Hello,

We hire out surf-fishing gear from stations along an open coast. We need a folding quadcopter drone that carries a baited line out past the breakers, drops it and comes back. We would take about 300 a year. We run and mend them ourselves, so a broken rotor end should be changed at the station within half an hour, with hand keys and no soldering. Aim for the middle of the market.

It must carry up to 3 kg of bait and sinker, as far as 500 m from the beach. With a light bait it should stay up for 18 minutes. Our leaders end in a steel loop, 25 mm across, of 1.5 mm wire, and the load hangs from that loop. It must not fall off in a full-power climb, and it must come away where the angler wants it. If the line snags or a fish takes it, the drone has to get free before it is dragged into the sea, without waiting for the pilot to act. Customers change between 3 kg and half-kilo loads, so any setting must be done by hand, without tools.

We launch from mats 1 m square, and the turning blades must stay inside that. Folded, the drone must fit a locker space of 400 x 400 mm, 320 mm high. Ready to fly without bait it should weigh no more than 4 kg, because staff carry two at a time.

It works outdoors in salt spray and is put away wet. It must survive a level landing at 1 m/s. Our chargers take 22.2 V six-cell lithium packs with XT90 plugs, and our transmitters work at 2.4 GHz.

Regards,
Fleet manager

---

**What the surf asks of it**

I budget 3.1 kg for the craft. A first tally of the pieces comes nearer 3.56 kg, 1.12 kg of it battery, so I size the lift on 3.56 kg. With 3 kg of bait that is 6.56 kg, or 64 N. Four rotors of 25 N give 100 N, 1.6 times the weight. Two figures then govern the release. Full thrust in a climb would put 3 x 100 / 6.56 = 46 N on the loop. Against a snag, the craft can spare 100 - 35 = 65 N.

**Lift inside a one-metre square**

Six rotors in the same square could be about 300 mm each, 0.42 m² of disc in all. Four of 404 mm have 0.51 m² and need two fewer hinges, so four win. Larger ones, up to 472 mm, would fit the mat, but each arm grows by about 48 mm. The arms fold down, so the legs must grow too, and the height passes 320 mm.

The rotors stand 460 mm apart, with 56 mm between discs. Each needs 0.49 N m at 7,000 rpm. A bought 4012 outrunner of 380 rpm a volt is rated at 0.55 N m; at full thrust it draws about 21 A through a 45 A controller. The motors lean about their arms, 2° in front and 5.5° behind, to help yaw.

**Arms that thrust holds open**

Arms that swing level, alongside the body, need about 207 mm each, but the front and rear hinges are only 234 mm apart. They would have to pass each other, with one pair of hinges set higher or farther out. I fold them down instead.

The pivot is at the fork's lower corner. Thrust makes 25 x 181 = 4.5 N m and presses the socket's back against the fork's face, some 20 mm above the pivot, with about 220 N. Flight loads therefore close the joint, and the lock carries only hanging and landing loads. It is a sprung 9 mm cross pin whose cone, sloped 8° to its axis, wedges into one of two seats, open or folded, and takes up play. The arm turns on a 4 mm pin in two plain bushes. Folded, the pod's edge clears the ground by 6 mm, which sets the leg height.

The arm tube is 6061, 18 mm outside with a 1 mm wall. At the socket's mouth it sees 25 x 154 / 215 = 18 MPa. Carbon would save about 9 g an arm, but this tube is cross-drilled for screws at both ends, and aluminium takes those holes plainly: the pod bolt's, the worst placed, sees 3 x 25 x 38.5 / 215 = 13 MPa at its edge, against a fatigue strength of 97 MPa.

**Letting go of the line without power**

A servo hook would let the pilot choose the moment. It also adds a powered part in the spray, and it stays shut on a snag until someone acts. I let the line do the work.

Two 7 mm balls are sprung together under the centre of mass, and the loop's wire lies over them. When the reel is braked, or the line snags, the wire parts the balls. It meets them at arccos(3.5 / 4.25) = 34.6°. With the two finger screws home, their heads against the barrels, each spring pushes 27.9 N, so the wire pulls out at 2 x 27.9 x tan 34.6° = 38 N without friction. With friction of 0.1 I expect 47 N, which is 18 N under what the craft can spare. One and a half turns further in would give 67 N and hold the craft on a snag, so the heads stop the screws here. Turned out alike, they take off 13 N a turn for light baits. The balls run in PTFE liners inside stainless barrels.

Full thrust in a climb could pull the loop out at this setting. The flight controller therefore holds upward acceleration to 1 m/s² in every flight mode, which puts 3 x 10.8 = 32 N on the loop. It limits acceleration and not thrust, so the craft can still pull hard against a snag.

**A frame cut from sheet**

A moulded shell needs large tools for 300 craft a year. Two routed plates, 28 mm apart on eight pillars, need none. An arm's moment becomes a pull and a push of about 150 N in the plates. The lower one is 3 mm thick, for the legs and the bait; the upper is 2 mm. The lower plate has no lightening windows, so spray from below stays off the power board. Slotted panels close the sides.

I use phenolic laminate. Carbon sheet is stiffer, but it conducts, and it corrodes aluminium beside it in salt water. The carbon legs do meet aluminium, so those sockets are anodised in their bores as well.

**Landing**

At 1 m/s the craft brings 1.78 J. With some 7 mm of give that peaks at 500 N, or 250 N a leg. Each leg splays 26° to a skid, and the skids are 312 mm apart. Bending at the socket's mouth is 250 x 78 = 19.5 N m, or 157 MPa in the 14 x 12 mm carbon tube. The skids bend harder: 125 N on each foot, 82 mm from the T-joint, makes 125 x 82 / 34 = 300 MPa in their 8 x 6 mm carbon tube, half of what it bears. Each leg brings 250 x 95 = 24 N m to the plate, which is why the leg's foot is 44 mm long, and why an aluminium bar of 150 x 44 x 5 mm lies on the plate and joins the two feet.

The bar passes 3 mm under the power board. A 1 mm sheet of FR4, glued on, insulates it there. The main leads' joints above it are trimmed to 1 mm, which leaves 1 mm of air.

**Wires through a folding joint**

With the controllers in the body, three phase leads would cross each hinge. I put each controller in its motor pod, on a thermal pad against the roof, so two power wires and a signal lead cross instead. They run between lock pin and knuckle and are tied behind a rubber bush, so folding does not pull on the plug. Slack in the tube lets that plug be drawn out at the pod's end. The whip aerial hangs from the lower plate, in front of the right leg. On a pod, its coax would add a cable tie to cut and a tube to draw whenever that corner is changed. Beside the pack it is shaded on one side.

**Making 300 a year**

- Forks, sockets, pods, hubs, leg sockets and the legs' bar are milled from 6061 and anodised.
- Blades, T-joints and pod covers are moulded: 1,200 a year of each shape repay a tool. The T-joints and the covers' lenses have draft for it.
- The canopy is formed from ASA sheet, with 6° of draft on its skirt.
- The release housing, nose base and puck are printed in nylon, as 300 a year would not repay moulds.
- Motors, controllers, radio, satellite receiver and pack are bought.

**Assembly and repair**

Each pod is wired and run on the bench first. The legs' bar, the aerial's socket, the power board, arms and legs go on the lower plate, then the panels, the upper plate, the tray with its release, the electronics, the canopy and the propellers. The battery slides in from the nose up to two pillars that set the balance.

To change a pod, the station removes one bolt, slackens four pinch screws, draws the pod off and parts a plug. A propeller comes off with two screws.

**Check against the brief**

- *3 kg payload:* met by calculation, with thrust 1.6 times the loaded weight.
- *500 m:* to be tested for radio range, with the aerial in its place beside the pack. With 3 kg the pack hovers for 8 x 60 / 44 = 11 minutes at most, in which 1 km needs 1.5 m/s; wind and the line's drag are to be tested too.
- *18 minutes:* a hover with light bait takes about 450 W, so 135 Wh of the pack's 178 Wh. To be tested.
- *Holding in a climb, dropping when the reel is braked and freeing on a snag:* 47 N, or 38 N without friction, against 32 N in a climb at the controller's limit and the 65 N that the craft can spare; to be tested. A tired pack shrinks the 18 N left against a snag, so the lowest voltage for carrying bait must be worked out and set. The 6 N left in a climb without friction must cover the drag of the trailing line, which is still to be measured. Without the limit a climb would put 46 N on the loop, or 49 N if the craft comes out at 3.1 kg.
- *Half-kilo baits, set by hand:* the setting needs no tools. With both screws two turns out from their stop, about 21 N is left, against 14 N at most in a full-power climb without the climb limit; to be tested.
- *1 m mat:* met, about 865 mm each way.
- *Locker:* met, about 335 x 350 x 285 mm in a space of 400 x 400 x 320 mm.
- *4 kg:* to be weighed. I budgeted 3.1 kg and tallied about 3.56 kg with the legs' bar, and the wiring brings that within a tenth of the limit.
- *Salt spray:* to be tested. Boards are coated and the pods drain, but neither body nor pods are sealed. Cycles of spray and wet storage must show whether they need seals.
- *1 m/s landing:* to be tested. The lower plate alone, on a strip no wider than a leg's foot, would see 24,000 / 66 = 360 MPa, more than phenolic bears. The aluminium bar across it sees 24,000 / 183 = 131 MPa, and 24,000 / 155 = 155 MPa at its screw holes, where 6061 bears 240 MPa. It adds about 90 g.
- *Half-hour repair:* no soldering is needed, and all four corners take hand keys alone. The times are to be tested.
- *Loop and packs:* met. The 3.4 mm between the barrels takes the 1.5 mm wire, and the six-cell 22.2 V pack has an XT90 plug.
- *Transmitters:* not shown. The receiver works at 2.4 GHz, but it must also match their protocol, which the buyer has still to name.
- *Price:* not costed. Bought parts, milling and tools must be priced at 300 a year before release.

Three limits stay open until the buyer answers. The pilot cannot drop the bait from the transmitter: is braking the reel enough? The craft does not float: must it carry floats? The battery plug is the only hard isolation: is a switch wanted too?

The climb limit is a setting, so the model that follows doesn't show it. It must be in each flight controller, a replacement too, before the drone carries bait over a beach.

design.py (build123d, millimetres) builds the pieces and their assembly, and ends with product, the parts list, where each made piece names the folder of its shop programs. Its other words: bodies: what moves as one, the first standing still; joins: how the copies of a body hold; joints: a tree, each at 0 in the pose drawn; stops: copies that meet at the end of a range; springs: their two ends; cables: drawn only; order: each copy with the way it comes from, and how far; show: about six seconds of the product at work; carries: the load of its use; yearly: how many are made in a year; spec: the ratings, loads, sizes and flows of such a product; drives: what moves each axis; tools: tool points with their payload; balances: it walks, flies, swims or balances. Part 1 of 3:

FILE: design.py
"""Folding bait-drop fishing quadcopter. The nose, with the puck, points to -y."""

import math
from functools import cache

from build123d import *


# ---- Layout. An arm's own frame: x outward from the fork's face, y to its left, z up.
MOTOR_XY = 230
ARM_Z = 222
ARM_ANGLE = 40
ARM_REACH = 176
HEADINGS = (180 + ARM_ANGLE, -ARM_ANGLE, ARM_ANGLE, 180 - ARM_ANGLE)
SPINS = (1, -1, 1, -1)  # 1 is anticlockwise from above
CORNERS = ("FR", "FL", "RL", "RR")  # front right, front left, rear left, rear right
CANTS = (2, 2, 5.5, 5.5)  # each motor leans about its arm, to help yaw
ROLLS = [spin * cant for spin, cant in zip(SPINS, CANTS)]
PROP_ANGLES = (-34, 28, -19, 23)
HINGE_X = MOTOR_XY - ARM_REACH * math.cos(math.radians(ARM_ANGLE))
HINGE_Y = MOTOR_XY - ARM_REACH * math.sin(math.radians(ARM_ANGLE))
QUADRANTS = ((1, 1), (-1, 1), (-1, -1), (1, -1))

# ---- Screws: clearance hole, tap drill and pitch by thread
CLEAR = {2.5: 2.9, 3: 3.4}
CORE = {2.5: 2.05, 3: 2.5, 10: 9}
PITCH = {2.5: 0.45, 3: 0.5, 10: 1}  # M10 x 1 is a fine thread
TAP_DEPTH, DRILL_DEPTH = 7.5, 9.5
SINK_D = 6.8  # countersink for ISO 10642 M3
PILOT, TAPPING_CLEAR = 1.8, 2.5  # for 2.2 mm thread-forming screws
LEAD_IN, BREAK, BEVEL = 0.4, 0.3, 0.6
CLAMP_PLAY, PRESS = 0.1, 0.02
SLIT, SAW_D = 1, 40

# ---- Centre frame
SHEET, THICK_SHEET = 2, 3  # the thick one under the legs' moment and the bait
FRAME_GAP = 28
FLOOR_Z, UPPER_Z = ARM_Z - FRAME_GAP / 2, ARM_Z + FRAME_GAP / 2
LOWER_Z, DECK_Z = FLOOR_Z - THICK_SHEET, UPPER_Z + SHEET
BODY_X, BODY_Y, BODY_END_X = 86, 122, 81
EAR_HALF, EAR_ROOT, EAR_TIP, EAR_TIP_HALF = 13, -8, 8, 7
SPACER_D = 6
SPACERS = [(sx * x, sy * y) for x, y in ((30, 104), (75, 26)) for sx, sy in QUADRANTS]
END_PANEL_Y, END_PANEL_L, END_TAB = 117, 129, 44
SIDE_PANEL_X, SIDE_PANEL_L, SIDE_TAB = 81, 160, 55
TAB_L, TAB_R, TAB_PLAY = 12, 1.1, 0.2
VENT_W, VENT_H, VENT_PITCH, VENT_FIRST = 3, 18.5, 16, 19
METER_W, METER_H, METER_DEEP, METER_DROP = 29, 13, 11, 2.5
UPPER_WINDOWS = [((sx * 46, 12), (24, 100)) for sx in (1, -1)] + [((0, -88), (60, 16))]

# ---- Folding hinge
FORK_L, FORK_W, FORK_ROOF = 36, 24, 5
FORK_GAP, FORK_GAP_L, FORK_WAY, FORK_R = 17.6, 20, 11, 3.2
FORK_POSTS = [(x, y) for x in (-23.5, -32.5) for y in (8.75, -8.75)]
FORK_TOP = [*FORK_POSTS[2:], (-22, 0)]
FORK_CANOPY = (-10, 0)
PIVOT, PIVOT_D = (-5, -9), 4  # x and z
PIVOT_PLAY, FOLD = 0.04, 90
PIVOT_SEAT, PIVOT_BUSH_L, PIVOT_FLANGE_D, PIVOT_FLANGE_T = 5.5, 4, 9.5, 0.75  # flanged plain bush 4 x 5.5 x 4
# The lock is a sprung cross pin. Its cone wedges into one of two seats in the socket's tongue, and draws the arm against its stop,
# open or folded. Thrust goes into that stop; 50 N down on a motor makes 930 N on the seat, 110 MPa, and 240 MPa in the pin's neck.
LOCK = (-12.5, 1)
LOCK_LEVER, LOCK_ANGLE = math.dist(PIVOT, LOCK), math.degrees(math.atan2(LOCK[1] - PIVOT[1], LOCK[0] - PIVOT[0]))
LOCK_D, LOCK_NECK, LOCK_END, LOCK_TRAVEL, LOCK_PLAY = 9, 4, 3, 4, 0.08
LOCK_TAPER, LOCK_CONE, LOCK_TAKE_UP = 8, 4.5, 1  # the cone may stand 1 deeper or shallower, which takes up 0.14 either way
BUTTON_D, BUTTON_H, SPRING_SEAT_D, CHEEK_SEAT, BUTTON_SEAT = 8, 5, 6.6, 1.2, 3
LOCK_SPRING_D, LOCK_WIRE, LOCK_COILS, LOCK_FREE = 6.2, 0.5, 4, 12.7  # 3.3 N locked, 6.3 N pushed
LOCK_FITTED = CHEEK_SEAT + LOCK_TRAVEL + BUTTON_SEAT
SOCKET_L, SOCKET_W, SOCKET_R, SOCKET_BACK = 22, 23, 7, 2
# Folded, the socket's square heel meets a lug under each cheek of the fork. The lugs stand in the lower plate's plane, ahead of its corner.
STOP_X, STOP_L, STOP_PLAY = PIVOT[0] - PIVOT[1] - SOCKET_W / 2, 6, 0.5
HEEL_L, HEEL_RELIEF = THICK_SHEET + 0.5, 0.2
KNUCKLE_R, KNUCKLE_W = 4.5, FORK_GAP - 2 * PIVOT_FLANGE_T - 0.1
TONGUE_T, TONGUE_TOP, TONGUE_R, TAIL_R = 3.5, -1, LOCK_LEVER - LOCK_NECK / 2 - 0.3, 2.6
WAY_D, SOCKET_WAY_Z, SOCKET_WAY_TO = 10, 1.5, -3
BUSH_L, BUSH_WALL, BUSH_RIM, BUSH_GRIP = 4.5, 0.7, 12, 0.3
TIE_BUNDLE, TIE_STRAP, TIE_HEAD = 6.6, (2.5, 1), (4.7, 5, 3.6)
TIE_X = SOCKET_BACK + BUSH_WALL + TIE_HEAD[0] / 2
LUG_W, LUG_DROP, LUG_FROM, LUG_BLEND, SPOT_D = 10, 16, 7, 3.2, 5
SOCKET_PINCH = [(10.8, -13), (18, -13)]
CROSS_X, CROSS_HOLE, SOCKET_SAW = 7, 2.6, (20, -23)

# ---- Arm tube and motor pod. A pod's frame: the arm's, moved out to the rotor.
ARM_D, TUBE_WALL = 18, 1
POD_R, POD_WALL, POD_TOP, POD_BOTTOM, POD_ROOF = 24, 1.5, 7, -9, 3
CLAMP_END, CLAMP_ROOT, CLAMP_STOP, CLAMP_SLIT_TO = -51, -25, -27, -28
CLAMP_R, CLAMP_W, CLAMP_H, CLAMP_BLEND = 11.5, 31, 14, 5.2
POD_PINCH = [(x, y) for x in (-32.5, -45) for y in (12.4, -12.4)]  # drawn to 0.5 N m
POD_BOLT_X, POD_BOLT_Z, POD_BOLT_L = -38.5, 11, 25  # through clamp and tube: it sets the motor's cant to 0.4 degrees, and keeps the pod on
ARM_L = ARM_REACH + CLAMP_STOP - SOCKET_BACK
POD_WAY_Z = -1.2
POD_BOSSES, POD_BOSS_R = [(0, 19.5), (0, -19.5)], 3.2
LENS_W, LENS_R, LENS_H, LENS_PLAY = 13, 25.6, 12.5, 0.25
COVER_Z, COVER_T, COVER_PLAY = -8.5, 1.5, 0.3
DRAIN_D, POD_VENT, POD_VENT_D = 3, (-10, -12.5), 6.5
SMA_AT, SMA_HOLE, SMA_FLAT = (-62, -62), 6.5, 6  # the D-hole of an SMA bulkhead socket, in the lower plate
SMA_D, SMA_H, SMA_TAIL, SMA_TAIL_Z, SMA_SHANK = 6.35, 9.5, 10, 6, 11
LAMP_X, LAMP_SIZE, LAMP_HOLE_Y, LAMP_T, LAMP_POST = 12.5, (11, 24), 8.5, 1, 4
LAMP_CORNER, LAMP_MOUTH = 2, -4.8
SH_SOCKET, SH_PLUG, SH_IN = (4.25, 4, 2.9), (5, 3, 2.1), 2.7  # JST SH, two ways
ESC_X, ESC_SIZE, ESC_BOARD, ESC_PAD = -5, (26, 14, 4.5), 1.2, 0.5
POWER_WIRE, PHASE_PITCH = 2.6, 4  # 16 AWG, in silicone
PHASE_YS = (-PHASE_PITCH, 0, PHASE_PITCH)
GLAND_X, GLAND, GLAND_T, GLAND_GRIP, LEAD_WAY = 15.5, (14, 6), 2, 0.4, (12, 4)
XT30_X, XT30_BODY, XT30_IN, XT30_POLES = -59, (10, 13.6, 5.5), 4, (4.2, -0.8, -5.2)  # XT30 (2+2), in the tube: plus, minus, signal

# ---- Motor, from its mounting face up
BASE_D, BASE_H, BASE_CHAMFER, MOUNT_PCD = 40, 5, 2, 25
MOUNT_HOLES = [(sx * MOUNT_PCD / 8**0.5, sy * MOUNT_PCD / 8**0.5) for sx, sy in QUADRANTS]
BASE_VENT, BASE_DRAIN = (12, 5), (6, 2)
STATOR_D, STATOR_BORE, STATOR_Z, STACK, SLOTS, COIL_END = 40, 16, 9, 12, 24, 2.5
STATOR_TOP = STATOR_Z + STACK
TOOTH_W, YOKE_R, SHOE_R = 1.6, 11.5, 19
STEM_D, SHAFT_D, SHAFT_PLAY, COLLAR_D, COLLAR_Z = 18, 4, 0.05, 7, (1.5, 3)
BELL_D, RING_BORE, RING_Z, RING_TOP, AIR_GAP = 46, 44, 7.5, 22.5, 0.3
CAP_RIM, CAP_TOP, CAP_UNDER = 26, 27.5, 24.3
CAP_HUB_D, CAP_HUB_Z, CAP_SEAT_D = 18, 22, 20
CAP_VENT_D, CAP_VENT_R, CAP_VENTS, RIM_VENT_W, RIM_VENTS = 9, 15, 8, 4.5, 20
PROP_HOLES = [(6, 0), (-6, 0)]

# ---- Folding propeller
PROP_D, PROP_PITCH = 404, 155
BLADE_PIVOT, ROOT_R, ROOT_T, ROOT_HOLE = 17, 7, 4, 6.1
HUB_T, HUB_WAIST, HUB_END_R, HUB_HOLE = 3, 9, 5.5, 4.1
YOKE_T, YOKE_WAIST, YOKE_SLOT = 2, 7, (18.5, 6.5)
YOKE_BOSS, YOKE_BOSS_R, YOKE_SEAT_D = 3.4, 4.9, 6.2
HUB_POST_D, YOKE_PILOT_D, YOKE_PILOT = 5.9, 6, 0.8
BLADE_WASHER, WASHER_T, O_RING, O_RING_GAP = (12, 6.4), 0.5, (6, 1.5), 1.2  # the ring, squeezed by a fifth, gives the blade its friction
HUB_TOP = CAP_TOP + HUB_T
BLADE_Z = HUB_TOP + O_RING_GAP + WASHER_T + ROOT_T / 2
YOKE_Z = BLADE_Z + ROOT_T / 2 + WASHER_T
HUB_POST_TOP = YOKE_Z + YOKE_PILOT - CAP_TOP
BLADE_EDGE = 0.9
BLADE_STOPS = {"Hub plate": -127, "Hub yoke": 133}  # of an anticlockwise blade
# radius, chord, thickness, and how much of the full pitch angle the section has
BLADE_ROWS = [(25, 11, ROOT_T, 0), (29, 12.5, 3.9, 0.12), (36, 17, 3.6, 0.45), (47, 26, 3.3, 0.78), (60, 32, 3.1, 0.95),
              (78, 33, 2.9, 1), (102, 30.5, 2.6, 1), (128, 27, 2.3, 1), (152, 23, 2, 1), (174, 18, 1.7, 1),
              (190, 13, 1.4, 1), (198, 8.5, 1.25, 1), (PROP_D / 2, 4, 1.1, 1)]

# ---- Landing gear. A leg's frame: z up the tube from where it meets the plate, x outward.
SPLAY, SKID_X, SKID_L = 26, 156, 250
LEG_D, LEG_L, SKID_D = 14, 200, 8
FOOT_D, FOOT_L, RING_D, RING_T, FOOT_GRIP = 22, 46, 18.5, 3, 0.8
SKID_Z = FOOT_D / 2
LEG_SPAN = (LOWER_Z - SKID_Z) / math.cos(math.radians(SPLAY))
LEG_X = SKID_X - LEG_SPAN * math.sin(math.radians(SPLAY))
LEG_BASE, LEG_SHOULDER, LEG_MOUTH, LEG_BOSS_R = (26, 44), -13, -38, 9  # the foot's length spreads a landing over the plate
LEG_HOLES = [(sx * 6.5, sy * 17) for sx, sy in QUADRANTS]
LEG_BAR, BAR_SHEET = (150, 44, 5), (80, 48, 1)  # the bar joins the legs' feet over the plate; the sheet insulates it from the power board
LEG_LUG, LEG_LUG_TO, LEG_PINCH, LEG_SAW = 17.5, -27, (-13.5, -33), (-23, -33)
TEE_WALL, TEE_H, TEE_HALF, TEE_GAP, TEE_STOP = 2, 27, 17, 0.25, 5.5
TEE_SCREW, TEE_WEB, TEE_SHOULDER = (12.5, 8.5), 3.75, 16
LEG_TOP = TEE_STOP + LEG_L - LEG_SPAN

# ---- Battery and tray
TRAY_Z, TRAY_W, TRAY_L = 141, 85, 200
POST_D, POSTS = 5, [(sx * 45.5, sy * 90) for sx, sy in QUADRANTS]
TRAY_TOP = TRAY_Z + THICK_SHEET
POST_L = LOWER_Z - TRAY_TOP
TRAY_WINDOWS, TRAY_WINDOW_R = [((0, sy * 62), (22, 40)) for sy in (1, -1)], 10
PAD_SIZE, PAD_X = (12, 126, 4), 31
BATTERY, BATTERY_Y, BATTERY_R = (80, 150, 48), 5, 4
BATTERY_Z = TRAY_TOP + PAD_SIZE[2]
LEAD_NOTCH = (14, 12)
BATTERY_STOPS = [(s * 18, BATTERY_Y + (BATTERY[1] + SPACER_D) / 2) for s in (1, -1)]
HANDLE_OUT, HANDLE_Z, HANDLE_H, GAUGE = 22, 6, 18, (29, 1, 3)
HANDLE_LUG, HANDLE_LUG_X, PACK_BUTTON_D, PACK_BUTTON_Z = (8, 6, 4), 34, 10, 38
STRAP_W, STRAP_T, STRAP_YS = 20, 1.5, (-34, 44)
XT90_AT, XT90_BODY, XT90_FLANGE, XT90_SCREW = (62, -62), (11.5, 22), (12, 38, 3), 15
XT90_DROP, XT90_PLUG, XT90_POLE = 15, 15, 5.5
BALANCE_AT, BALANCE_BODY = (51, -34), (6, 20, 8)

CASE, CASE_WALL, CASE_FLOOR, CASE_LID = (73, 28, 43), 2.5, 3.5, 2
CASE_Z = TRAY_Z - CASE[2]
INSERT_D, INSERT_L = 4, 4
CASE_SCREWS = [(sx * 16, sy * 7) for sx, sy in QUADRANTS]
LID_SCREWS, LID_CUT = [(sx * 32, z) for sx in (1, -1) for z in (14, 38.5)], 9
BALL_Z, BALL_D, BALL_BORE, BALL_TRAVEL = 96.5, 7, 7.2, 1.5
RELEASE_WIRE = 1.5  # of the steel loop, 25 across, on the angler's leader
ADJUST_D, ADJUST_ROOT = 10, 8.6
BARREL_D, BARREL_FROM, BARREL_TO, BARREL_PRESS = 12, 1.7, 25, 0.1
BARREL_NOSE_D, BARREL_SHOULDER = 10, 7
# The springs push the barrels outward, off their shoulders. A pin across a groove keeps each one in, and the cover keeps the pins in.
BARREL_GROOVE_X, BARREL_GROOVE_W, BARREL_GROOVE_D = 10, 2.15, 10.3
BARREL_PIN_D, BARREL_PIN_L, BARREL_PIN_HOLE, BARREL_PIN_PLAY = 2, 20, 1.95, 0.1
BARREL_PIN_Y, PIN_BOSS_Y, PIN_BOSS_W = -12.5, -9, 5.6  # the pin's end stands out, to be drawn with pliers
BARREL_PINS = [(s * BARREL_GROOVE_X, BALL_Z - CASE_Z + (BARREL_GROOVE_D + BARREL_PIN_D) / 2 + BARREL_PIN_PLAY) for s in (1, -1)]  # x and z in the housing
PIN_HOLE_DEPTH = BARREL_PIN_Y + BARREL_PIN_L - PIN_BOSS_Y
LINER_SEAT, LINER_PRESS, LINER_NOSE, LINER_TO = 8.5, 0.08, 0.4, 12
KEEP_D, KEEP_FROM, LIP_D, LIP_BACK = 16, 4, 6.6, 0.2
ADJUST_TIP, ADJUST_IN, ADJUST_HEAD, ADJUST_PIN = 19.5, 0, (11, 3), 4.2  # drawn home, with the heads against the barrels
BARREL_THREAD, ADJUST_NECK, ADJUST_RELIEF = ADJUST_TIP - ADJUST_IN - 2, BARREL_TO + ADJUST_IN - ADJUST_TIP, 1.5
# 7.7 N a mm, 27.9 N with the screws home; the loop meets the balls at 35 degrees, and they roll on PTFE (friction 0.1). It pulls out at 47 N,
# and at 38 N with no friction at all: over the 32 N of a climb that the flight controller holds to 1 m/s2, under the 65 N that the craft can spare.
# The heads stop the screws there; for a light bait each turn out takes off 13 N, down to 8 N at three turns.
BALL_SPRING_D, BALL_WIRE, BALL_COILS, BALL_FREE = 6.6, 1, 6.5, 17

# ---- Canopy, nose and puck; heights from the canopy's rim
CANOPY_WALL, CANOPY_INSET, CANOPY_DRAFT = 1.2, 1.2, 6
# y, crown, foot of the dome, side edge, ear tip
CANOPY_ROWS = [(-132, 3, 3, 4.5, 4.5), (-110, 10, 9, 8, 5.5), (-88, 18, 12, 8, 4.5), (-66, 25, 12, 5.5, 3),
               (-44, 32, 11.5, 4.5, 2), (-22, 39, 11, 4, 2), (0, 43.5, 11, 4, 2), (22, 45.8, 11, 4, 2),
               (44, 45.5, 11, 4, 2), (66, 42, 11.5, 5, 3), (88, 31, 12, 7.5, 4), (110, 12.5, 9, 7.5, 5), (132, 2.5, 3, 4, 4)]
# x, and the share of the dome's rise there
DOME = [(0, 1), (15, 1), (29, 0.99), (38, 0.95), (46, 0.8), (54, 0.54), (61, 0.25), (68, 0.06), (77, 0), (86, 0), (98, 0), (112, 0)]
DOME_FOOT = 68
SHELF_H, SHELF_Y, SHELF_LEAN, SHELF_R = 11, -47, 10, 3.2
DIMPLE_R, DIMPLE_SLOPE, DIMPLE_FLOOR, CANOPY_EDGE_R = 4, 12, 1.3, 1.6
CANOPY_LIFT = 0.5  # on washers, which leave a vent under the rim
NOSE_Y, NOSE_R, NOSE_H, NOSE_WALL, NOSE_RIBS, RIB_STEP = -72, 34, 18, 2, 17, 9
NOSE_FOOT = [(30, -88), (48, -82), (57, -68), (56, SHELF_Y - 0.5)]
NOSE_TOP = [(28, -84), (44, -79), (50, -68), (48, SHELF_Y - 0.5 + NOSE_H * math.tan(math.radians(SHELF_LEAN)))]
RIB_R, RIB_H, WING_RIBS, WING_EDGE_R = 1.3, 14, 4, 2
NOSE_SCREWS = [(0, -99), (42, -60), (-42, -60)]
PUCK_Y, PUCK_D, PUCK_H, PUCK_WALL, PUCK_SCREW = -74, 55, 16, 1.6, 21.5
PUCK_LIGHTS, LIGHT_D, LIGHT_HEAD = [(k * 6, 17.5) for k in (-1, 0, 1)], 2, (2.8, 0.4)
GNSS_HOLE, GNSS_HOLE_D, GNSS_BOARD = (0, -64), 10, (30, 38, 5)

# ---- Electronics
PDB_SIZE, PDB_T, PDB_POST, PDB_CORNER, PDB_HOLE_D = (72, 88), 1.6, 8, 3, 3.2
PDB_HOLES = [(sx * 31.5, sy * 39.5) for sx, sy in QUADRANTS]
PDB_Z = FLOOR_Z + PDB_POST
OUTLETS = [(-13, -1), (13, -1), (13, 1), (-13, 1)]  # x, and the edge, arm by arm
OUTLET_BODY, OUTLET_POLE, OUTLET_PLUG = (15.6, 10, 8.2), 3.6, 14  # XT60
OUTLET_PINS_Y, OUTLET_HOLE, LEAD_HOLE = PDB_SIZE[1] / 2 - 7.65, 2.7, 4.4
PDB_PLUS, PDB_MINUS, PDB_SIGNAL = (29, -8), (29, 8), (-32, 0)
FC_Y, FC_SIZE, FC_FOAM = 14, (44, 68, 15), 3
FC_PORTS = [(-1, -22), (1, -22), (1, 22), (-1, 22), (-1, 0)]  # side and y: four arms, then the supply
RX_Y, RX_SIZE, TAPE_T = 82, (40, 26, 10), 1
GH_PLUG, GH_IN = (7, 7, 4), 4
MMCX_NOSE, MMCX_BODY = (2.4, 3), (3.4, 8)  # diameter and length
PLUG_GRIP = 0.06
WHIP_L, WHIP_D, WHIP_TIP, WHIP_KNEE, WHIP_STEP = 147, 11.4, 5.6, 35, 106

UP = (Align.CENTER, Align.CENTER, Align.MIN)
DOWN = (Align.CENTER, Align.CENTER, Align.MAX)
FLIP, LEFT, RIGHT = Rot(180, 0, 0), Rot(-90, 0, 0), Rot(90, 0, 0)  # z turned to -z, +y and -y


def on_arm(x, y):
    """A point of the arm in the +x +y corner, in the frame's plan."""
    c, s = math.cos(math.radians(ARM_ANGLE)), math.sin(math.radians(ARM_ANGLE))
    return HINGE_X + x * c - y * s, HINGE_Y + x * s + y * c


def in_corners(points):
    return [(sx * on_arm(*p)[0], sy * on_arm(*p)[1]) for sx, sy in QUADRANTS for p in points]


def side_plane(y):
    """The x-z plane at y; it extrudes toward -y."""
    return Plane.XZ.offset(-y)


def turned(*profile):
    """A half section (r, z) to revolve about z."""
    with BuildSketch(Plane.XZ) as half:
        Polygon(*profile, align=None)
    return half.sketch


def blind_thread(d):
    """A tapped hole from z = 0 down, with its tap drill below."""
    with BuildPart() as hole:
        Cylinder(d / 2, TAP_DEPTH, align=DOWN)
        Cylinder(CORE[d] / 2, DRILL_DEPTH, align=DOWN)
    return hole.part


def plate_outline(ears):
    """With ears over the hinges, or cut square to each arm behind the fork's lugs."""
    side, slope = on_arm(EAR_ROOT if ears else STOP_X - STOP_L - STOP_PLAY, -EAR_HALF), math.tan(math.radians(ARM_ANGLE))
    tip = [on_arm(EAR_TIP, EAR_TIP_HALF), on_arm(EAR_TIP, -EAR_TIP_HALF)] if ears else []
    waist = (BODY_X, side[1] - (side[0] - BODY_X) * slope)
    corner = [waist, side, *tip[::-1], (BODY_END_X if ears else side[0] - (BODY_Y - side[1]) * slope, BODY_Y)]
    with BuildSketch() as outline:
        Polygon(*[(sx * x, sy * y) for sx, sy in QUADRANTS for x, y in corner[::sx * sy]], align=None)
        fillet(outline.vertices(), 4)
    return outline.sketch


def plate_openings(windows):
    """Lightening windows, and the slots for the panels' tabs."""
    with BuildSketch() as openings:
        for at, size in windows:
            with Locations(at):
                RectangleRounded(*size, 6)
        for x, y, turn in ((END_TAB, END_PANEL_Y, 0), (SIDE_PANEL_X, SIDE_TAB, 90)):
            with Locations(*[(sx * x, sy * y) for sx, sy in QUADRANTS]):
                SlotCenterToCenter(TAB_L + 2 * TAB_R, SHEET + TAB_PLAY, rotation=turn)
    return openings.sketch


XT90_HOLES = [(XT90_AT[0], XT90_AT[1] + s * XT90_SCREW) for s in (1, -1)]
LEG_SCREWS = [(s * (LEG_X + x), s * y) for s in (1, -1) for x, y in LEG_HOLES]
LOWER_HOLES = [*in_corners(FORK_POSTS), *SPACERS, *POSTS, *LEG_SCREWS, *PDB_HOLES, *XT90_HOLES]
CANOPY_SCREWS = in_corners([FORK_CANOPY])
UPPER_HOLES = [*in_corners(FORK_TOP), *CANOPY_SCREWS, *SPACERS]


def make_lower_plate():
    """It has no windows, and so keeps the spray from below off the power board."""
    with BuildPart() as plate:
        extrude(plate_outline(ears=False), THICK_SHEET)
        extrude(plate_openings([]), THICK_SHEET, mode=Mode.SUBTRACT)
        with BuildSketch():
            for at, size in ((XT90_AT, XT90_BODY), (BALANCE_AT, BALANCE_BODY)):
                with Locations(at):
                    RectangleRounded(size[0] + TAB_PLAY, size[1] + TAB_PLAY, TAB_R)
        extrude(amount=THICK_SHEET, mode=Mode.SUBTRACT)
        extrude(Pos(SMA_AT) * Rot(0, 0, 90) * flatted(SMA_HOLE, SMA_FLAT), THICK_SHEET, mode=Mode.SUBTRACT)
        with Locations(*LOWER_HOLES):
            Hole(CLEAR[3] / 2)
    return plate.part


def make_upper_plate():
    with BuildPart() as plate:
        extrude(plate_outline(ears=True), SHEET)
        extrude(plate_openings(UPPER_WINDOWS), SHEET, mode=Mode.SUBTRACT)
        with Locations(*UPPER_HOLES):
            Hole(CLEAR[3] / 2)
    return plate.part


def panel(length, tab, vents, meter=False):
    with BuildPart() as sheet:
        with BuildSketch() as face:
            Rectangle(length, FRAME_GAP)
            with Locations((tab, 0), (-tab, 0)):
                Rectangle(TAB_L, FRAME_GAP + 2 * SHEET)
            fillet([v for v in face.vertices() if abs(v.X) < length / 2 - 1 and abs(v.Y) < FRAME_GAP / 2 + 1], TAB_R)
            with Locations(*[(x, 0) for x in vents]):
                SlotOverall(VENT_H, VENT_W, rotation=90, mode=Mode.SUBTRACT)
            if meter:
                with Locations((0, -METER_DROP)):
                    RectangleRounded(METER_W + TAB_PLAY, METER_H + TAB_PLAY, TAB_R, mode=Mode.SUBTRACT)
        extrude(amount=SHEET)
    return sheet.part


END_VENTS = [s * (VENT_FIRST + k * VENT_PITCH) for s in (1, -1) for k in range(3)]


def make_nose_panel():
    return panel(END_PANEL_L, END_TAB, END_VENTS, meter=True)


def make_tail_panel():
    return panel(END_PANEL_L, END_TAB, [0, *END_VENTS])


def make_side_panel():
    return panel(SIDE_PANEL_L, SIDE_TAB, [k * VENT_PITCH for k in range(-4, 5)])


def pillar(d, length):
    with BuildPart() as rod:
        Cylinder(d / 2, length, align=UP)
        chamfer(rod.edges().filter_by(GeomType.CIRCLE), 0.2)
        with Locations(Pos(0, 0, length), Rot(180, 0, 0)):
            add(blind_thread(3), mode=Mode.SUBTRACT)
    return rod.part


def make_frame_spacer():
    return pillar(SPACER_D, FRAME_GAP)


# ======== Folding hinge
def fork_channel():
    """Wide at the face for the socket's knuckle, with a lead-in; narrow behind for the wires."""
    flare = [(-BEVEL, FORK_GAP / 2), (1, FORK_GAP / 2 + BEVEL + 1), (12, FORK_GAP / 2 + BEVEL + 1)]
    with BuildSketch() as channel:
        with Locations((-FORK_L / 2, 0)):
            Rectangle(FORK_L + 16, FORK_WAY)
        with Locations((-FORK_GAP_L, 0)):
            RectangleRounded(FORK_GAP_L + 12, FORK_GAP, FORK_R, align=(Align.MIN, Align.CENTER))
        Polygon(*[(x, -y) for x, y in flare], *flare[::-1], align=None)
    return channel.sketch


def fork_side():
    """The fork from the side, with the stop lug. Ahead of the lug it stands clear of the socket's back."""
    half, back = FRAME_GAP / 2, STOP_X - STOP_L
    with BuildSketch() as side:
        Polygon((0, half), (-FORK_L, half), (-FORK_L, -half), (back, -half), (back, -half - THICK_SHEET), (STOP_X, -half - THICK_SHEET),
                (STOP_X, HEEL_RELIEF - half), (0, HEEL_RELIEF - half), align=None)
        fillet(side.vertices().group_by(Axis.X)[-1].sort_by(Axis.Y)[0], -PIVOT[0])
    return side.sketch


def make_hinge_fork():
    half = FRAME_GAP / 2
    with BuildPart() as fork:
        extrude(side_plane(FORK_W / 2) * fork_side(), FORK_W)
        extrude(Plane.XY.offset(half - FORK_ROOF) * fork_channel(), -FRAME_GAP, mode=Mode.SUBTRACT)
        with Locations(*[Pos(x, y, -half) * Rot(180, 0, 0) for x, y in FORK_POSTS], *[Pos(x, y, half) for x, y in FORK_TOP[:2]]):
            add(blind_thread(3), mode=Mode.SUBTRACT)
        with Locations(FORK_TOP[2], FORK_CANOPY):
            Hole(3 / 2)
        with Locations(side_plane(FORK_W / 2)), Locations(LOCK):
            Hole(LOCK_NECK / 2)
            Hole(SPRING_SEAT_D / 2, CHEEK_SEAT)
        with Locations(side_plane(-FORK_W / 2)):
            with Locations(PIVOT):
                CounterSinkHole((PIVOT_D - PRESS) / 2, PIVOT_D / 2 + BREAK, FORK_W, 90)
            with Locations(LOCK):
                CounterSinkHole(LOCK_D / 2, LOCK_D / 2 + BREAK, FORK_W / 2, 90)
    return fork.part


def socket_section(heel=False):
    """The clamp with its two pinch lugs, seen along the arm; at the heel its lower corners are square."""
    with BuildSketch() as section:
        RectangleRounded(SOCKET_W, SOCKET_W, SOCKET_R)
        if heel:
            RectangleRounded(SOCKET_W, SOCKET_W / 2, BREAK, align=(Align.CENTER, Align.MAX))
        Rectangle(LUG_W, LUG_DROP, align=(Align.CENTER, Align.MAX))
        fillet([v for v in section.vertices() if -LUG_DROP < v.Y < -SOCKET_W / 2 + 0.1 and abs(v.X) < LUG_W], LUG_BLEND)
    return section.sketch


def tangent(point, centre, radius, side):
    """Where a line from a point touches a circle; side 1 passes it on the line's left."""
    dx, dy = point[0] - centre[0], point[1] - centre[1]
    angle = math.atan2(dy, dx) + side * math.acos(radius / math.hypot(dx, dy))
    return centre[0] + radius * math.cos(angle), centre[1] + radius * math.sin(angle)


def round_pivot(radius, angle):
    """A point of the hinge, seen from the side."""
    return PIVOT[0] + radius * math.cos(math.radians(angle)), PIVOT[1] + radius * math.sin(math.radians(angle))


def tongue_blade():
    """Its rim just passes the lock pin's neck; the pin's shoulder rides on its side all through the fold."""
    with BuildSketch() as blade:
        with Locations(PIVOT):
            Circle(TONGUE_R)
        with Locations((PIVOT[0], TONGUE_TOP)):
            Rectangle(2 * TONGUE_R, TONGUE_TOP - PIVOT[1] + KNUCKLE_R, align=Align.MAX, mode=Mode.INTERSECT)
    return blade.sketch


def socket_side(tongue):
    """The socket from the side, with its knuckle; and with the tongue that the lock holds."""
    half, top = SOCKET_W / 2, TONGUE_TOP if tongue else PIVOT[1] + KNUCKLE_R
    with BuildSketch() as side:
        Polygon((SOCKET_L, half), (0, half), (0, top), (PIVOT[0], top), PIVOT, tangent((0, -half), PIVOT, KNUCKLE_R, -1), (0, -half),
                (LUG_FROM - 3, -half), (LUG_FROM, -LUG_DROP), (SOCKET_L, -LUG_DROP), align=None)
        fillet([v for v in side.vertices() if (v.X, v.Y) in ((0, top), (LUG_FROM - 3, -half))], TAIL_R)
        with Locations(PIVOT):
            Circle(KNUCKLE_R)
        if tongue:
            add(tongue_blade())
    return side.sketch


LOCK_BODY_R, LOCK_NECK_R, LOCK_END_R = (LOCK_D - LOCK_PLAY) / 2, (LOCK_NECK - LOCK_PLAY) / 2, (LOCK_END + PRESS) / 2
LOCK_SLOPE, LOCK_SHOULDER_Y = math.tan(math.radians(LOCK_TAPER)), FORK_GAP / 2 - LOCK_TAKE_UP
SEAT_ANGLES, SEAT_FROM = (LOCK_ANGLE, LOCK_ANGLE + FOLD), LOCK_SHOULDER_Y - LOCK_CONE


def make_hinge_socket():
    with BuildPart() as socket:
        extrude(side_plane(SOCKET_W / 2) * socket_side(tongue=False), SOCKET_W)
        extrude(side_plane(KNUCKLE_W / 2) * socket_side(tongue=True), TONGUE_T)
        with BuildPart(mode=Mode.INTERSECT):
            extrude(Plane.YZ * socket_section(), SOCKET_L)
            extrude(Plane.YZ * socket_section(heel=True), HEEL_L)
            Box(SOCKET_L, KNUCKLE_W, 2 * LUG_DROP, align=(Align.MAX, Align.CENTER, Align.CENTER))
        with Locations(Plane.YZ.offset(SOCKET_L)):
            CounterSinkHole(ARM_D / 2 + CLAMP_PLAY / 2, ARM_D / 2 + LEAD_IN, SOCKET_L - SOCKET_BACK, 90)
            with Locations((0, SOCKET_WAY_Z)):
                Hole(WAY_D / 2, SOCKET_L - SOCKET_WAY_TO)
        with Locations(side_plane(0)):
            with Locations(SOCKET_SAW):
                Cylinder(SAW_D / 2, SLIT, mode=Mode.SUBTRACT)
            with Locations((CROSS_X, 0), *SOCKET_PINCH):
                Hole(2.5 / 2)
        with Locations(*[Pos(PIVOT[0], 0, PIVOT[1]) * side * Pos(0, 0, KNUCKLE_W / 2) for side in (LEFT, RIGHT)]):
            CounterSinkHole(PIVOT_SEAT / 2, PIVOT_SEAT / 2 + BREAK, KNUCKLE_W / 2, 90)
        with Locations(*[Pos(x, SEAT_FROM, z) * LEFT for x, z in (round_pivot(LOCK_LEVER, angle) for angle in SEAT_ANGLES)]):
            Cone(LOCK_BODY_R, LOCK_BODY_R - 2 * TONGUE_T * LOCK_SLOPE, 2 * TONGUE_T, align=UP, mode=Mode.SUBTRACT)
        with Locations(side_plane(SOCKET_W / 2)), Locations(*SOCKET_PINCH):
            Cylinder(SPOT_D / 2, (SOCKET_W - LUG_W) / 2, align=UP, mode=Mode.SUBTRACT)
            Cylinder(CLEAR[2.5] / 2, SOCKET_W / 2, align=UP, mode=Mode.SUBTRACT)
    return socket.part


LOCK_BACK, LOCK_SEAT = -FORK_W / 2 - LOCK_SHOULDER_Y, FORK_W / 2 - LOCK_SHOULDER_Y + LOCK_TRAVEL + BUTTON_SEAT
LOCK_TOP, LOCK_TIP_R = LOCK_SEAT + BUTTON_H - BUTTON_SEAT, LOCK_BODY_R - LOCK_CONE * LOCK_SLOPE
LOCK_FRONT = [(LOCK_BODY_R, -LOCK_CONE), (LOCK_TIP_R + BREAK * LOCK_SLOPE, -BREAK), (LOCK_TIP_R - BREAK, 0), (LOCK_NECK_R, 0), (LOCK_NECK_R, LOCK_SEAT),
              (LOCK_END_R, LOCK_SEAT), (LOCK_END_R, LOCK_TOP - BREAK), (LOCK_END_R - BREAK, LOCK_TOP)]


def make_lock_pin():
    """z = 0 is the shoulder at the cone's small end. The cone is too slim for a load to push it out; with the arm lifted, the button goes in with 6 N."""
    with BuildPart() as pin:
        revolve(turned((0, LOCK_BACK), (LOCK_BODY_R - BREAK, LOCK_BACK), (LOCK_BODY_R, LOCK_BACK + BREAK), *LOCK_FRONT, (0, LOCK_TOP)), Axis.Z)
    return pin.part


def make_lock_button():
    with BuildPart() as button:
        Cylinder(BUTTON_D / 2, BUTTON_H, align=UP)
        chamfer(button.edges().sort_by(Axis.Z)[-1], BEVEL)
        Hole(LOCK_END / 2)
        Hole(SPRING_SEAT_D / 2, BUTTON_SEAT)
    return button.part


def tube(outer, bore, length):
    with BuildPart() as sleeve:
        Cylinder(outer / 2, length, align=UP)
        Hole(bore / 2)
    return sleeve.part


def make_lock_spring():
    return tube(LOCK_SPRING_D, LOCK_SPRING_D - 2 * LOCK_WIRE, LOCK_FITTED)


TUBE_BOLT_Z = ARM_REACH + POD_BOLT_X - SOCKET_BACK


def make_arm_tube(roll):
    """The pod's bolt hole is drilled in one jig with the cross screws' holes, turned by that motor's cant."""
    with BuildPart() as arm:
        add(tube(ARM_D, ARM_D - 2 * TUBE_WALL, ARM_L))
        with Locations(Pos(0, 0, CROSS_X - SOCKET_BACK) * LEFT, Pos(0, 0, TUBE_BOLT_Z) * Rot(0, 0, roll + 90) * LEFT):
            Hole(CROSS_HOLE / 2)
    return arm.part


# ======== Motor pod
def pod_plan():
    with BuildSketch() as plan:
        Circle(POD_R)
        Rectangle(-CLAMP_END, CLAMP_W, align=(Align.MAX, Align.CENTER))
        fillet([v for v in plan.vertices() if CLAMP_ROOT < v.X < 0], CLAMP_BLEND)
    return plan.sketch


def clamp_section():
    with BuildSketch() as section:
        Circle(CLAMP_R)
        RectangleRounded(CLAMP_W, CLAMP_H, 0.6)
        fillet([v for v in section.vertices() if 1 < abs(v.X) < CLAMP_R and abs(v.Y) > 1], CLAMP_BLEND)
    return section.sketch


def pod_room(bosses):
    with BuildSketch() as room:
        Circle(POD_R - POD_WALL)
        if bosses:
            with Locations(*[(x, y * 1.2) for x, y in POD_BOSSES]):
                SlotCenterToCenter(0.4 * POD_BOSSES[0][1], 2 * POD_BOSS_R, rotation=90, mode=Mode.SUBTRACT)
            fillet([v for v in room.vertices() if abs(v.Y) > POD_BOSSES[0][1] + 1], 2.2)
    return room.sketch


def lead_slot(size):
    with BuildSketch() as slot, Locations((GLAND_X, 0)):
        SlotOverall(*size, rotation=90)
    return slot.sketch


def make_motor_pod():
    ceiling = POD_TOP - POD_ROOF
    with BuildPart() as pod:
        extrude(Plane.XY.offset(POD_BOTTOM) * pod_plan(), POD_TOP - POD_BOTTOM)
        with Locations((CLAMP_ROOT, 0, 0)):
            Box(-CLAMP_END, 2 * POD_R, 2 * POD_R, align=(Align.MAX, Align.CENTER, Align.CENTER), mode=Mode.SUBTRACT)
        extrude(Plane.YZ.offset(CLAMP_END) * clamp_section(), CLAMP_ROOT - CLAMP_END)
        extrude(Plane.XY.offset(POD_BOTTOM) * pod_room(bosses=True), ceiling - POD_BOTTOM, mode=Mode.SUBTRACT)
        extrude(Plane.XY.offset(POD_BOTTOM) * pod_room(bosses=False), COVER_Z + COVER_T - POD_BOTTOM, mode=Mode.SUBTRACT)
        with Locations((POD_R, 0, POD_BOTTOM)):
            Box(8, LENS_W + 2 * LENS_PLAY, ceiling - POD_BOTTOM, align=UP, mode=Mode.SUBTRACT)
        with Locations(Plane.ZY.offset(-CLAMP_END)):
            CounterSinkHole(ARM_D / 2 + CLAMP_PLAY / 2, ARM_D / 2 + LEAD_IN, CLAMP_STOP - CLAMP_END, 90)
        with Locations(Plane.YZ.offset(CLAMP_STOP)), Locations((0, POD_WAY_Z)):
            Cylinder(WAY_D / 2, 8, align=UP, mode=Mode.SUBTRACT)
        with Locations((CLAMP_SLIT_TO, 0, 0)):
            Box(-CLAMP_END, 2 * CLAMP_W, SLIT, align=(Align.MAX, Align.CENTER, Align.CENTER), mode=Mode.SUBTRACT)
        for points, clear, seat in ((POD_PINCH, CLEAR[2.5], CLAMP_H / 2), ([(POD_BOLT_X, 0)], CROSS_HOLE, POD_BOLT_Z)):
            with Locations(*points):
                Hole(2.5 / 2)
                Cylinder(clear / 2, CLAMP_H, align=UP, mode=Mode.SUBTRACT)
                with Locations((0, 0, seat)):
                    Cylinder(SPOT_D / 2, CLAMP_H, align=UP, mode=Mode.SUBTRACT)
        with Locations(*[Pos(x, y, ceiling) * Rot(180, 0, 0) for x, y in MOUNT_HOLES]):
            CounterSinkHole(CLEAR[3] / 2, SINK_D / 2, POD_ROOF, 90)
        with Locations(*[Pos(x, y, COVER_Z + COVER_T) * Rot(180, 0, 0) for x, y in POD_BOSSES]):
            add(blind_thread(2.5), mode=Mode.SUBTRACT)
        extrude(Plane.XY.offset(POD_TOP) * lead_slot(GLAND), -GLAND_T, mode=Mode.SUBTRACT)
        extrude(Plane.XY.offset(POD_TOP) * lead_slot(LEAD_WAY), -POD_ROOF, mode=Mode.SUBTRACT)
    return pod.part


def make_lead_gland():
    """Its recess in the pod's roof squeezes it shut round the three phase leads, and the motor's base lies on its rim."""
    with BuildPart() as gland:
        with BuildSketch():
            SlotOverall(*[size + GLAND_GRIP for size in GLAND], rotation=90)
        extrude(amount=GLAND_T)
        with Locations(*[(0, y) for y in PHASE_YS]):
            Hole(POWER_WIRE / 2)
    return gland.part


LAMP_HOLES = [(LAMP_X, s * LAMP_HOLE_Y) for s in (1, -1)]


def flatted(d, across):
    with BuildSketch() as outline:
        Circle(d / 2)
        with Locations((across - d / 2, 0)):
            Rectangle(d, d, align=(Align.MIN, Align.CENTER), mode=Mode.SUBTRACT)
    return outline.sketch


def make_pod_cover():
    """The floor of the pod, with the lens standing on its outer edge; z = 0 is its underside."""
    with BuildPart() as cover:
        with BuildSketch() as floor:
            Rectangle(2 * LENS_R, LENS_W, align=(Align.MIN, Align.CENTER))
            Circle(LENS_R, mode=Mode.INTERSECT)
            Circle(POD_R - POD_WALL - COVER_PLAY)
        extrude(amount=COVER_T)
        with BuildSketch(Plane.XY.offset(COVER_T)):
            Rectangle(2 * LENS_R, LENS_W, align=(Align.MIN, Align.CENTER))
            Circle(LENS_R, mode=Mode.INTERSECT)
            Circle(LENS_R - COVER_T - 0.3, mode=Mode.SUBTRACT)
        extrude(amount=LENS_H - COVER_T - LENS_PLAY, taper=1.5)
        with Locations(*[(x, y, COVER_T) for x, y in LAMP_HOLES]):
            Cone(2.4, 2.2, LAMP_POST, align=UP)
            Hole(PILOT / 2)
        with Locations(*POD_BOSSES):
            Hole(CLEAR[2.5] / 2)
        Hole(DRAIN_D / 2)
        with Locations(POD_VENT):
            Hole(POD_VENT_D / 2)
    return cover.part


def make_lamp_board():
    """It hangs with its parts down, on the cover's posts."""
    with BuildPart() as board:
        with BuildSketch():
            RectangleRounded(*LAMP_SIZE, LAMP_CORNER)
        extrude(amount=LAMP_T)
        with Locations((0, LAMP_HOLE_Y), (0, -LAMP_HOLE_Y)):
            Hole(TAPPING_CLEAR / 2)
    return board.part


def block(size):
    with BuildPart() as solid:
        Box(*size, align=UP)
    return solid.part


def make_speed_controller():
    """Coated board under a heat spreader, which faces up."""
    length, width, height = ESC_SIZE
    with BuildPart() as esc:
        Box(length, width, ESC_BOARD, align=UP)
        Box(length - 7, width - 1, height, align=UP)
    return esc.part


def make_thermal_pad():
    return block((ESC_SIZE[0] - 7, ESC_SIZE[1] - 1, ESC_PAD))


# ======== Outrunner motor, bought whole and balanced; its bearings and its single magnets are left out
def make_motor_base():
    """Each of its four vents drains to the rim, over the pod's roof; the leads leave by one."""
    r, stem, seat, bore, room = BASE_D / 2, STEM_D / 2, STATOR_BORE / 2, (SHAFT_D + SHAFT_PLAY) / 2, COLLAR_D / 2 + 1
    with BuildPart() as base:
        revolve(turned((room, 0), (r - BASE_CHAMFER, 0), (r, BASE_CHAMFER), (r, BASE_H), (stem, BASE_H), (stem, STATOR_Z), (seat, STATOR_Z),
                       (seat, STATOR_TOP), (bore, STATOR_TOP), (bore, COLLAR_Z[1] + SHAFT_PLAY), (room, COLLAR_Z[1] + SHAFT_PLAY)), Axis.Z)
        with BuildSketch(), PolarLocations(GLAND_X, 4):
            SlotOverall(*BASE_VENT, rotation=90)
        extrude(amount=BASE_H, mode=Mode.SUBTRACT)
        with PolarLocations(GLAND_X, 4):
            Box(r, *BASE_DRAIN, align=(Align.MIN, Align.CENTER, Align.MIN), mode=Mode.SUBTRACT)
        with Locations(*MOUNT_HOLES):
            Hole(3 / 2)
    return base.part


@cache
def make_stator_core():
    with BuildPart() as core:
        with BuildSketch():
            Circle(STATOR_D / 2)
            Circle(SHOE_R, mode=Mode.SUBTRACT)
            with PolarLocations(SHOE_R, SLOTS, 180 / SLOTS):
                Rectangle(4, 1.3, mode=Mode.SUBTRACT)
            with PolarLocations((YOKE_R + SHOE_R) / 2, SLOTS):
                Rectangle(SHOE_R - YOKE_R + 1, TOOTH_W)
            Circle(YOKE_R)
            Circle(STATOR_BORE / 2, mode=Mode.SUBTRACT)
        extrude(amount=STACK)
    return core.part


def make_stator_winding():
    """One coil on each tooth, linked under the stack."""
    inner, outer = YOKE_R + 0.8, SHOE_R - 0.4
    with BuildPart() as coil:
        with BuildSketch(Plane.YZ.offset(inner)), Locations((0, STACK / 2)):
            Rectangle(2.9, STACK + 2 * COIL_END - 1)
        with BuildSketch(Plane.YZ.offset(outer)), Locations((0, STACK / 2)):
            Rectangle(4.3, STACK + 2 * COIL_END)
        loft()
        Box(2 * STATOR_D, TOOTH_W, STACK, align=UP, mode=Mode.SUBTRACT)
    with BuildPart() as winding:
        with PolarLocations(0, SLOTS):
            add(coil.part)
        revolve(turned((inner + 1, -COIL_END), (inner + 3, -COIL_END), (inner + 3, -1), (inner + 1, -1)), Axis.Z)
    return winding.part


def make_motor_bell():
    """Cap, flux ring, magnets and shaft. The shaft's end is the propeller's spigot."""
    r, shaft, collar, hub, magnets = BELL_D / 2, SHAFT_D / 2, COLLAR_D / 2, CAP_HUB_D / 2, STATOR_D / 2 + AIR_GAP
    with BuildPart() as bell:
        revolve(turned((0, COLLAR_Z[0]), (collar, COLLAR_Z[0]), (collar, COLLAR_Z[1]), (shaft, COLLAR_Z[1]), (shaft, STATOR_TOP), (collar, STATOR_TOP),
                       (collar, CAP_HUB_Z), (hub, CAP_HUB_Z), (hub, CAP_UNDER), (magnets, CAP_UNDER), (magnets, STATOR_Z), (RING_BORE / 2, STATOR_Z),
                       (RING_BORE / 2, RING_Z), (r - BEVEL, RING_Z), (r, RING_Z + BEVEL), (r, RING_TOP - BREAK), (r - BREAK, RING_TOP), (r, RING_TOP + BREAK),
                       (r, CAP_RIM - BEVEL), (r - BEVEL, CAP_RIM), (CAP_SEAT_D / 2, CAP_TOP), (shaft, CAP_TOP), (shaft, HUB_TOP - BREAK),
                       (shaft - BREAK, HUB_TOP), (0, HUB_TOP)), Axis.Z)
        with PolarLocations(CAP_VENT_R, CAP_VENTS, 180 / CAP_VENTS):
            Hole(CAP_VENT_D / 2)
        with Locations((0, 0, RING_TOP)), PolarLocations(r, RIM_VENTS):
            Box(2 * (r - magnets + 0.5), RIM_VENT_W, CAP_UNDER - RING_TOP, align=UP, mode=Mode.SUBTRACT)
        with Locations(*PROP_HOLES):
            Hole(3 / 2)
    return bell.part


# ======== Folding propeller
BLADE_PIVOTS = [(BLADE_PIVOT, 0), (-BLADE_PIVOT, 0)]


def hub_outline(waist):
    """A round middle, and straight flanks out to the two pivots."""
    lean = math.asin((waist - HUB_END_R) / BLADE_PIVOT)
    long, wide = waist / math.sin(lean), waist / math.cos(lean)
    with BuildSketch() as outline:
        Polygon((long, 0), (0, wide), (-long, 0), (0, -wide), align=None)
        fillet([v for v in outline.vertices() if abs(v.Y) < 0.01], HUB_END_R)
        fillet([v for v in outline.vertices() if abs(v.X) < 0.01], waist)
    return outline.sketch


def make_hub_plate():
    """The blades turn on its two posts, which bear their pull of 590 N; the screws only hold the yoke down."""
    with BuildPart() as hub:
        extrude(hub_outline(HUB_WAIST), HUB_T)
        Hole(HUB_HOLE / 2)
        with Locations(*BLADE_PIVOTS):
            Cylinder(HUB_POST_D / 2, HUB_POST_TOP, align=UP)
            Hole(3 / 2)
        with Locations(*PROP_HOLES):
            Hole(CLEAR[3] / 2)
    return hub.part


def make_hub_yoke():
    """It sits over the posts' ends and ties them together. The hub's screws go in through its slot."""
    with BuildPart() as yoke:
        extrude(hub_outline(YOKE_WAIST), YOKE_T)
        with Locations(*BLADE_PIVOTS):
            Cylinder(YOKE_BOSS_R, YOKE_BOSS, align=UP)
            Hole(YOKE_PILOT_D / 2, YOKE_PILOT)
        with Locations(*[(x, y, YOKE_BOSS) for x, y in BLADE_PIVOTS]):
            CounterBoreHole(CLEAR[3] / 2, YOKE_SEAT_D / 2, YOKE_BOSS - YOKE_T)
        with BuildSketch():
            SlotOverall(*YOKE_SLOT)
        extrude(amount=YOKE_T, mode=Mode.SUBTRACT)
    return yoke.part


def blade_station(row, spin):
    """Where a section lies: its x, the slope of its flat underside, that side's height on the axis, and the height of its two edges."""
    radius, chord, thick, share = row
    edge = BLADE_EDGE + (ROOT_T - BLADE_EDGE) * max(0, 1 - share / 0.78) * 0.9
    return radius - BLADE_PIVOT, spin * share * PROP_PITCH / (2 * math.pi * radius), -thick / 2, edge


def blade_section(row, spin):
    """A flat-bottomed aerofoil; the leading edge is the higher one."""
    x, slope, low, edge = blade_station(row, spin)
    half, arch = row[1] / 2 / math.hypot(1, slope), row[2] - edge
    point = lambda along, rise: (spin * along * half, low + slope * spin * along * half + rise)
    with BuildSketch(Plane.YZ.offset(x)) as section:
        with BuildLine():
            Polyline(point(-1, edge), point(-1, 0), point(1, 0), point(1, edge))
            Spline(*[point(a, edge + k * arch) for a, k in ((1, 0), (0.8, 0.6), (0.35, 1), (-0.3, 0.68), (-1, 0))])
        make_face()
    return section.sketch


def blade(spin):
    neck = (BLADE_ROWS[0][0] - BLADE_PIVOT, BLADE_ROWS[0][1] / 2)
    with BuildPart() as wing:
        loft([blade_section(row, spin) for row in BLADE_ROWS])
        with BuildSketch():
            x, y = tangent(neck, (0, 0), ROOT_R, 1)
            Circle(ROOT_R)
            Polygon((x, -y), (neck[0], -neck[1]), neck, (x, y), align=None)
        extrude(amount=ROOT_T / 2, both=True)
        Hole(ROOT_HOLE / 2)
    return wing.part


def make_blade_ccw():
    return blade(1)


def make_blade_cw():
    return blade(-1)

# ======== Landing gear. Legs and skids are plain lengths of carbon tube. A level landing at 1 m/s makes 500 N at most:
# 300 MPa in the skids, half of what they bear.
def leg_profile():
    """The socket from the front: its top is cut to lie flat on the plate."""
    half, rise = LEG_BASE[0] / 2, LEG_BASE[0] / 2 * math.tan(math.radians(SPLAY))
    with BuildSketch() as profile:
        Polygon((half, -rise), (-half, rise), (-half, LEG_SHOULDER), (-LEG_LUG, LEG_LUG_TO), (-LEG_LUG, LEG_MOUTH), (half, LEG_MOUTH), align=None)
        fillet([v for v in profile.vertices() if v.Y == LEG_SHOULDER], 8)
        fillet([v for v in profile.vertices() if v.Y > LEG_SHOULDER / 2], 0.5)
    return profile.sketch


def leg_boss():
    with BuildSketch() as boss:
        Circle(LEG_BOSS_R)
        Rectangle(LEG_LUG, LUG_W, align=(Align.MAX, Align.CENTER))
        fillet([v for v in boss.vertices() if -LEG_BOSS_R < v.X < 0], LUG_BLEND)
    return boss.sketch


def make_leg_socket():
    with BuildPart() as socket:
        with Locations((0, 0, LEG_SHOULDER)):
            Box(2 * LEG_LUG, LEG_BASE[1], -2 * LEG_SHOULDER, align=UP)
        extrude(Plane.XY.offset(LEG_MOUTH) * leg_boss(), LEG_SHOULDER - LEG_MOUTH)
        extrude(side_plane(LEG_BASE[1]) * leg_profile(), 2 * LEG_BASE[1], dir=(0, -1, 0), mode=Mode.INTERSECT)
        with Locations(Pos(0, 0, LEG_MOUTH) * Rot(180, 0, 0)):
            CounterSinkHole(LEG_D / 2 + CLAMP_PLAY / 2, LEG_D / 2 + LEAD_IN, LEG_TOP - LEG_MOUTH, 90)
        with Locations(side_plane(0)), Locations(LEG_SAW):
            Cylinder(SAW_D / 2, SLIT, mode=Mode.SUBTRACT)
        with Locations(side_plane(LUG_W / 2)), Locations(LEG_PINCH):
            Hole(3 / 2)
            Hole(CLEAR[3] / 2, LUG_W / 2)
        with Locations(*[Rot(0, SPLAY, 0) * Pos(x, y, 0) for x, y in LEG_HOLES]):
            add(blind_thread(3), mode=Mode.SUBTRACT)
    return socket.part


def make_leg_bar():
    """It lies on the lower plate, under the leg screws' heads, and takes the legs' moment from foot to foot."""
    with BuildPart() as bar:
        Box(*LEG_BAR, align=UP)
        fillet(bar.edges().filter_by(Axis.Z), 2)
        with Locations(*LEG_SCREWS):
            Hole(CLEAR[3] / 2)
    return bar.part


def make_bar_sheet():
    """Glued on the bar under the power board, whose main lead joints are trimmed to 1 mm."""
    return block(BAR_SHEET)


def make_leg_tube():
    return tube(LEG_D, LEG_D - 2 * TUBE_WALL, LEG_L)


def make_skid_tube():
    return tube(SKID_D, SKID_D - 2 * TUBE_WALL, SKID_L)


TEE_HOLES = [(s * TEE_SCREW[0], TEE_SCREW[1]) for s in (1, -1)]


def tee_outline():
    """The T-joint seen along its screws: x along the skid, y up the leg."""
    leg, skid = LEG_D / 2 + TEE_WALL, SKID_D / 2 + TEE_WALL
    with BuildSketch() as outline:
        Polygon((TEE_HALF, -skid - 1), (TEE_HALF, TEE_SHOULDER), (leg + 1, TEE_H), (-leg - 1, TEE_H),
                (-TEE_HALF, TEE_SHOULDER), (-TEE_HALF, -skid - 1), align=None)
    return outline.sketch


def tee_section(radius, side):
    """A tube's seat from its end, blended into the web on one side or on both."""
    with BuildSketch() as section:
        Circle(radius)
        Rectangle(2 * TEE_H, 2 * (TEE_GAP + TEE_WEB), align=(side, Align.CENTER))
        fillet([v for v in section.vertices() if abs(v.X) < radius and abs(v.Y) > 1], TEE_WALL / 2)
    return section.sketch


def make_tee_half():
    """Two alike are drawn together round leg and skid; z = 0 is the plane of both tubes."""
    leg, skid = LEG_D / 2 + TEE_WALL, SKID_D / 2 + TEE_WALL
    with BuildPart() as tee:
        extrude(Plane.YZ * tee_section(skid, Align.MIN), TEE_HALF, both=True)
        extrude(side_plane(TEE_H) * tee_section(leg, Align.CENTER), TEE_H - TEE_STOP)
        with Locations(Plane.ZX):
            Cone(skid - 0.5, leg, TEE_STOP, align=UP)
        extrude(Plane.XY.offset(TEE_GAP) * tee_outline(), leg, taper=2, mode=Mode.INTERSECT)
        Cylinder(SKID_D / 2, 3 * TEE_HALF, rotation=(0, 90, 0), mode=Mode.SUBTRACT)
        with BuildPart(mode=Mode.SUBTRACT):  # the leg's seat, with draft on its floor
            with Locations(Plane.ZX.offset(TEE_STOP - 1)):
                Cylinder(LEG_D / 2, TEE_H, align=UP)
            with Locations(Pos(0, TEE_STOP, LEG_D / 2) * Rot(-2, 0, 0)):
                Box(2 * leg, 3, 4 * leg, align=(Align.CENTER, Align.MAX, Align.CENTER), mode=Mode.SUBTRACT)
        with Locations(*TEE_HOLES):
            Hole(CLEAR[3] / 2)
    return tee.part


def make_foot_sleeve():
    return tube(FOOT_D, SKID_D - FOOT_GRIP, FOOT_L)


def make_foot_ring():
    return tube(RING_D, SKID_D - FOOT_GRIP, RING_T)


# ======== Battery tray. The pack slides in from the nose, up to two pillars that set the craft's balance.
TRAY_HOLES = [*POSTS, *CASE_SCREWS, *BATTERY_STOPS]


def make_tray_plate():
    with BuildPart() as tray:
        with BuildSketch() as plan:
            RectangleRounded(TRAY_W, TRAY_L, 3)
            with Locations(*[(0, y) for x, y in POSTS[::2]]):
                SlotCenterToCenter(2 * POSTS[0][0], 8)
            fillet([v for v in plan.vertices() if abs(abs(v.X) - TRAY_W / 2) < 0.01 and abs(v.Y) < TRAY_L / 2 - 4], 2)
            with Locations(*[(s * (BATTERY[0] / 2 + 4), y) for s in (1, -1) for y in STRAP_YS]):
                RectangleRounded(8, STRAP_W + 5, 2, mode=Mode.SUBTRACT)
            for at, size in TRAY_WINDOWS:
                with Locations(at):
                    RectangleRounded(*size, TRAY_WINDOW_R, mode=Mode.SUBTRACT)
        extrude(amount=THICK_SHEET)
        with Locations(*TRAY_HOLES):
            Hole(CLEAR[3] / 2)
    return tray.part


def make_tray_post():
    return pillar(POST_D, POST_L)


def make_battery_pad():
    return block(PAD_SIZE)


def make_battery():
    """Six pouch cells in a hard case, with a pull handle at the nose end. Its leads leave by a notch at the tail, and trail between the posts when it is drawn out."""
    width, length, height = BATTERY
    with BuildPart() as pack:
        Box(*BATTERY, align=UP)
        fillet(pack.edges().filter_by(Axis.Y), BATTERY_R)
        with Locations((width / 2, length / 2, 0)):
            Box(*LEAD_NOTCH, height, align=(Align.MAX, Align.MAX, Align.MIN), mode=Mode.SUBTRACT)
        with BuildSketch(Plane.XY.offset(HANDLE_Z)), Locations((0, -length / 2)):
            RectangleRounded(width, 2 * HANDLE_OUT, 11)
            RectangleRounded(width - 14, 2 * HANDLE_OUT - 8, 5, mode=Mode.SUBTRACT)
        extrude(amount=HANDLE_H)
        with Locations(*[(s * HANDLE_LUG_X, -length / 2, HANDLE_Z + HANDLE_H) for s in (1, -1)]):
            Box(*HANDLE_LUG, align=(Align.CENTER, Align.MAX, Align.MIN))
        with Locations(Pos(0, -length / 2, PACK_BUTTON_Z) * RIGHT):
            Cylinder(PACK_BUTTON_D / 2, 1, align=UP)
    return pack.part


def make_battery_gauge():
    return block(GAUGE)
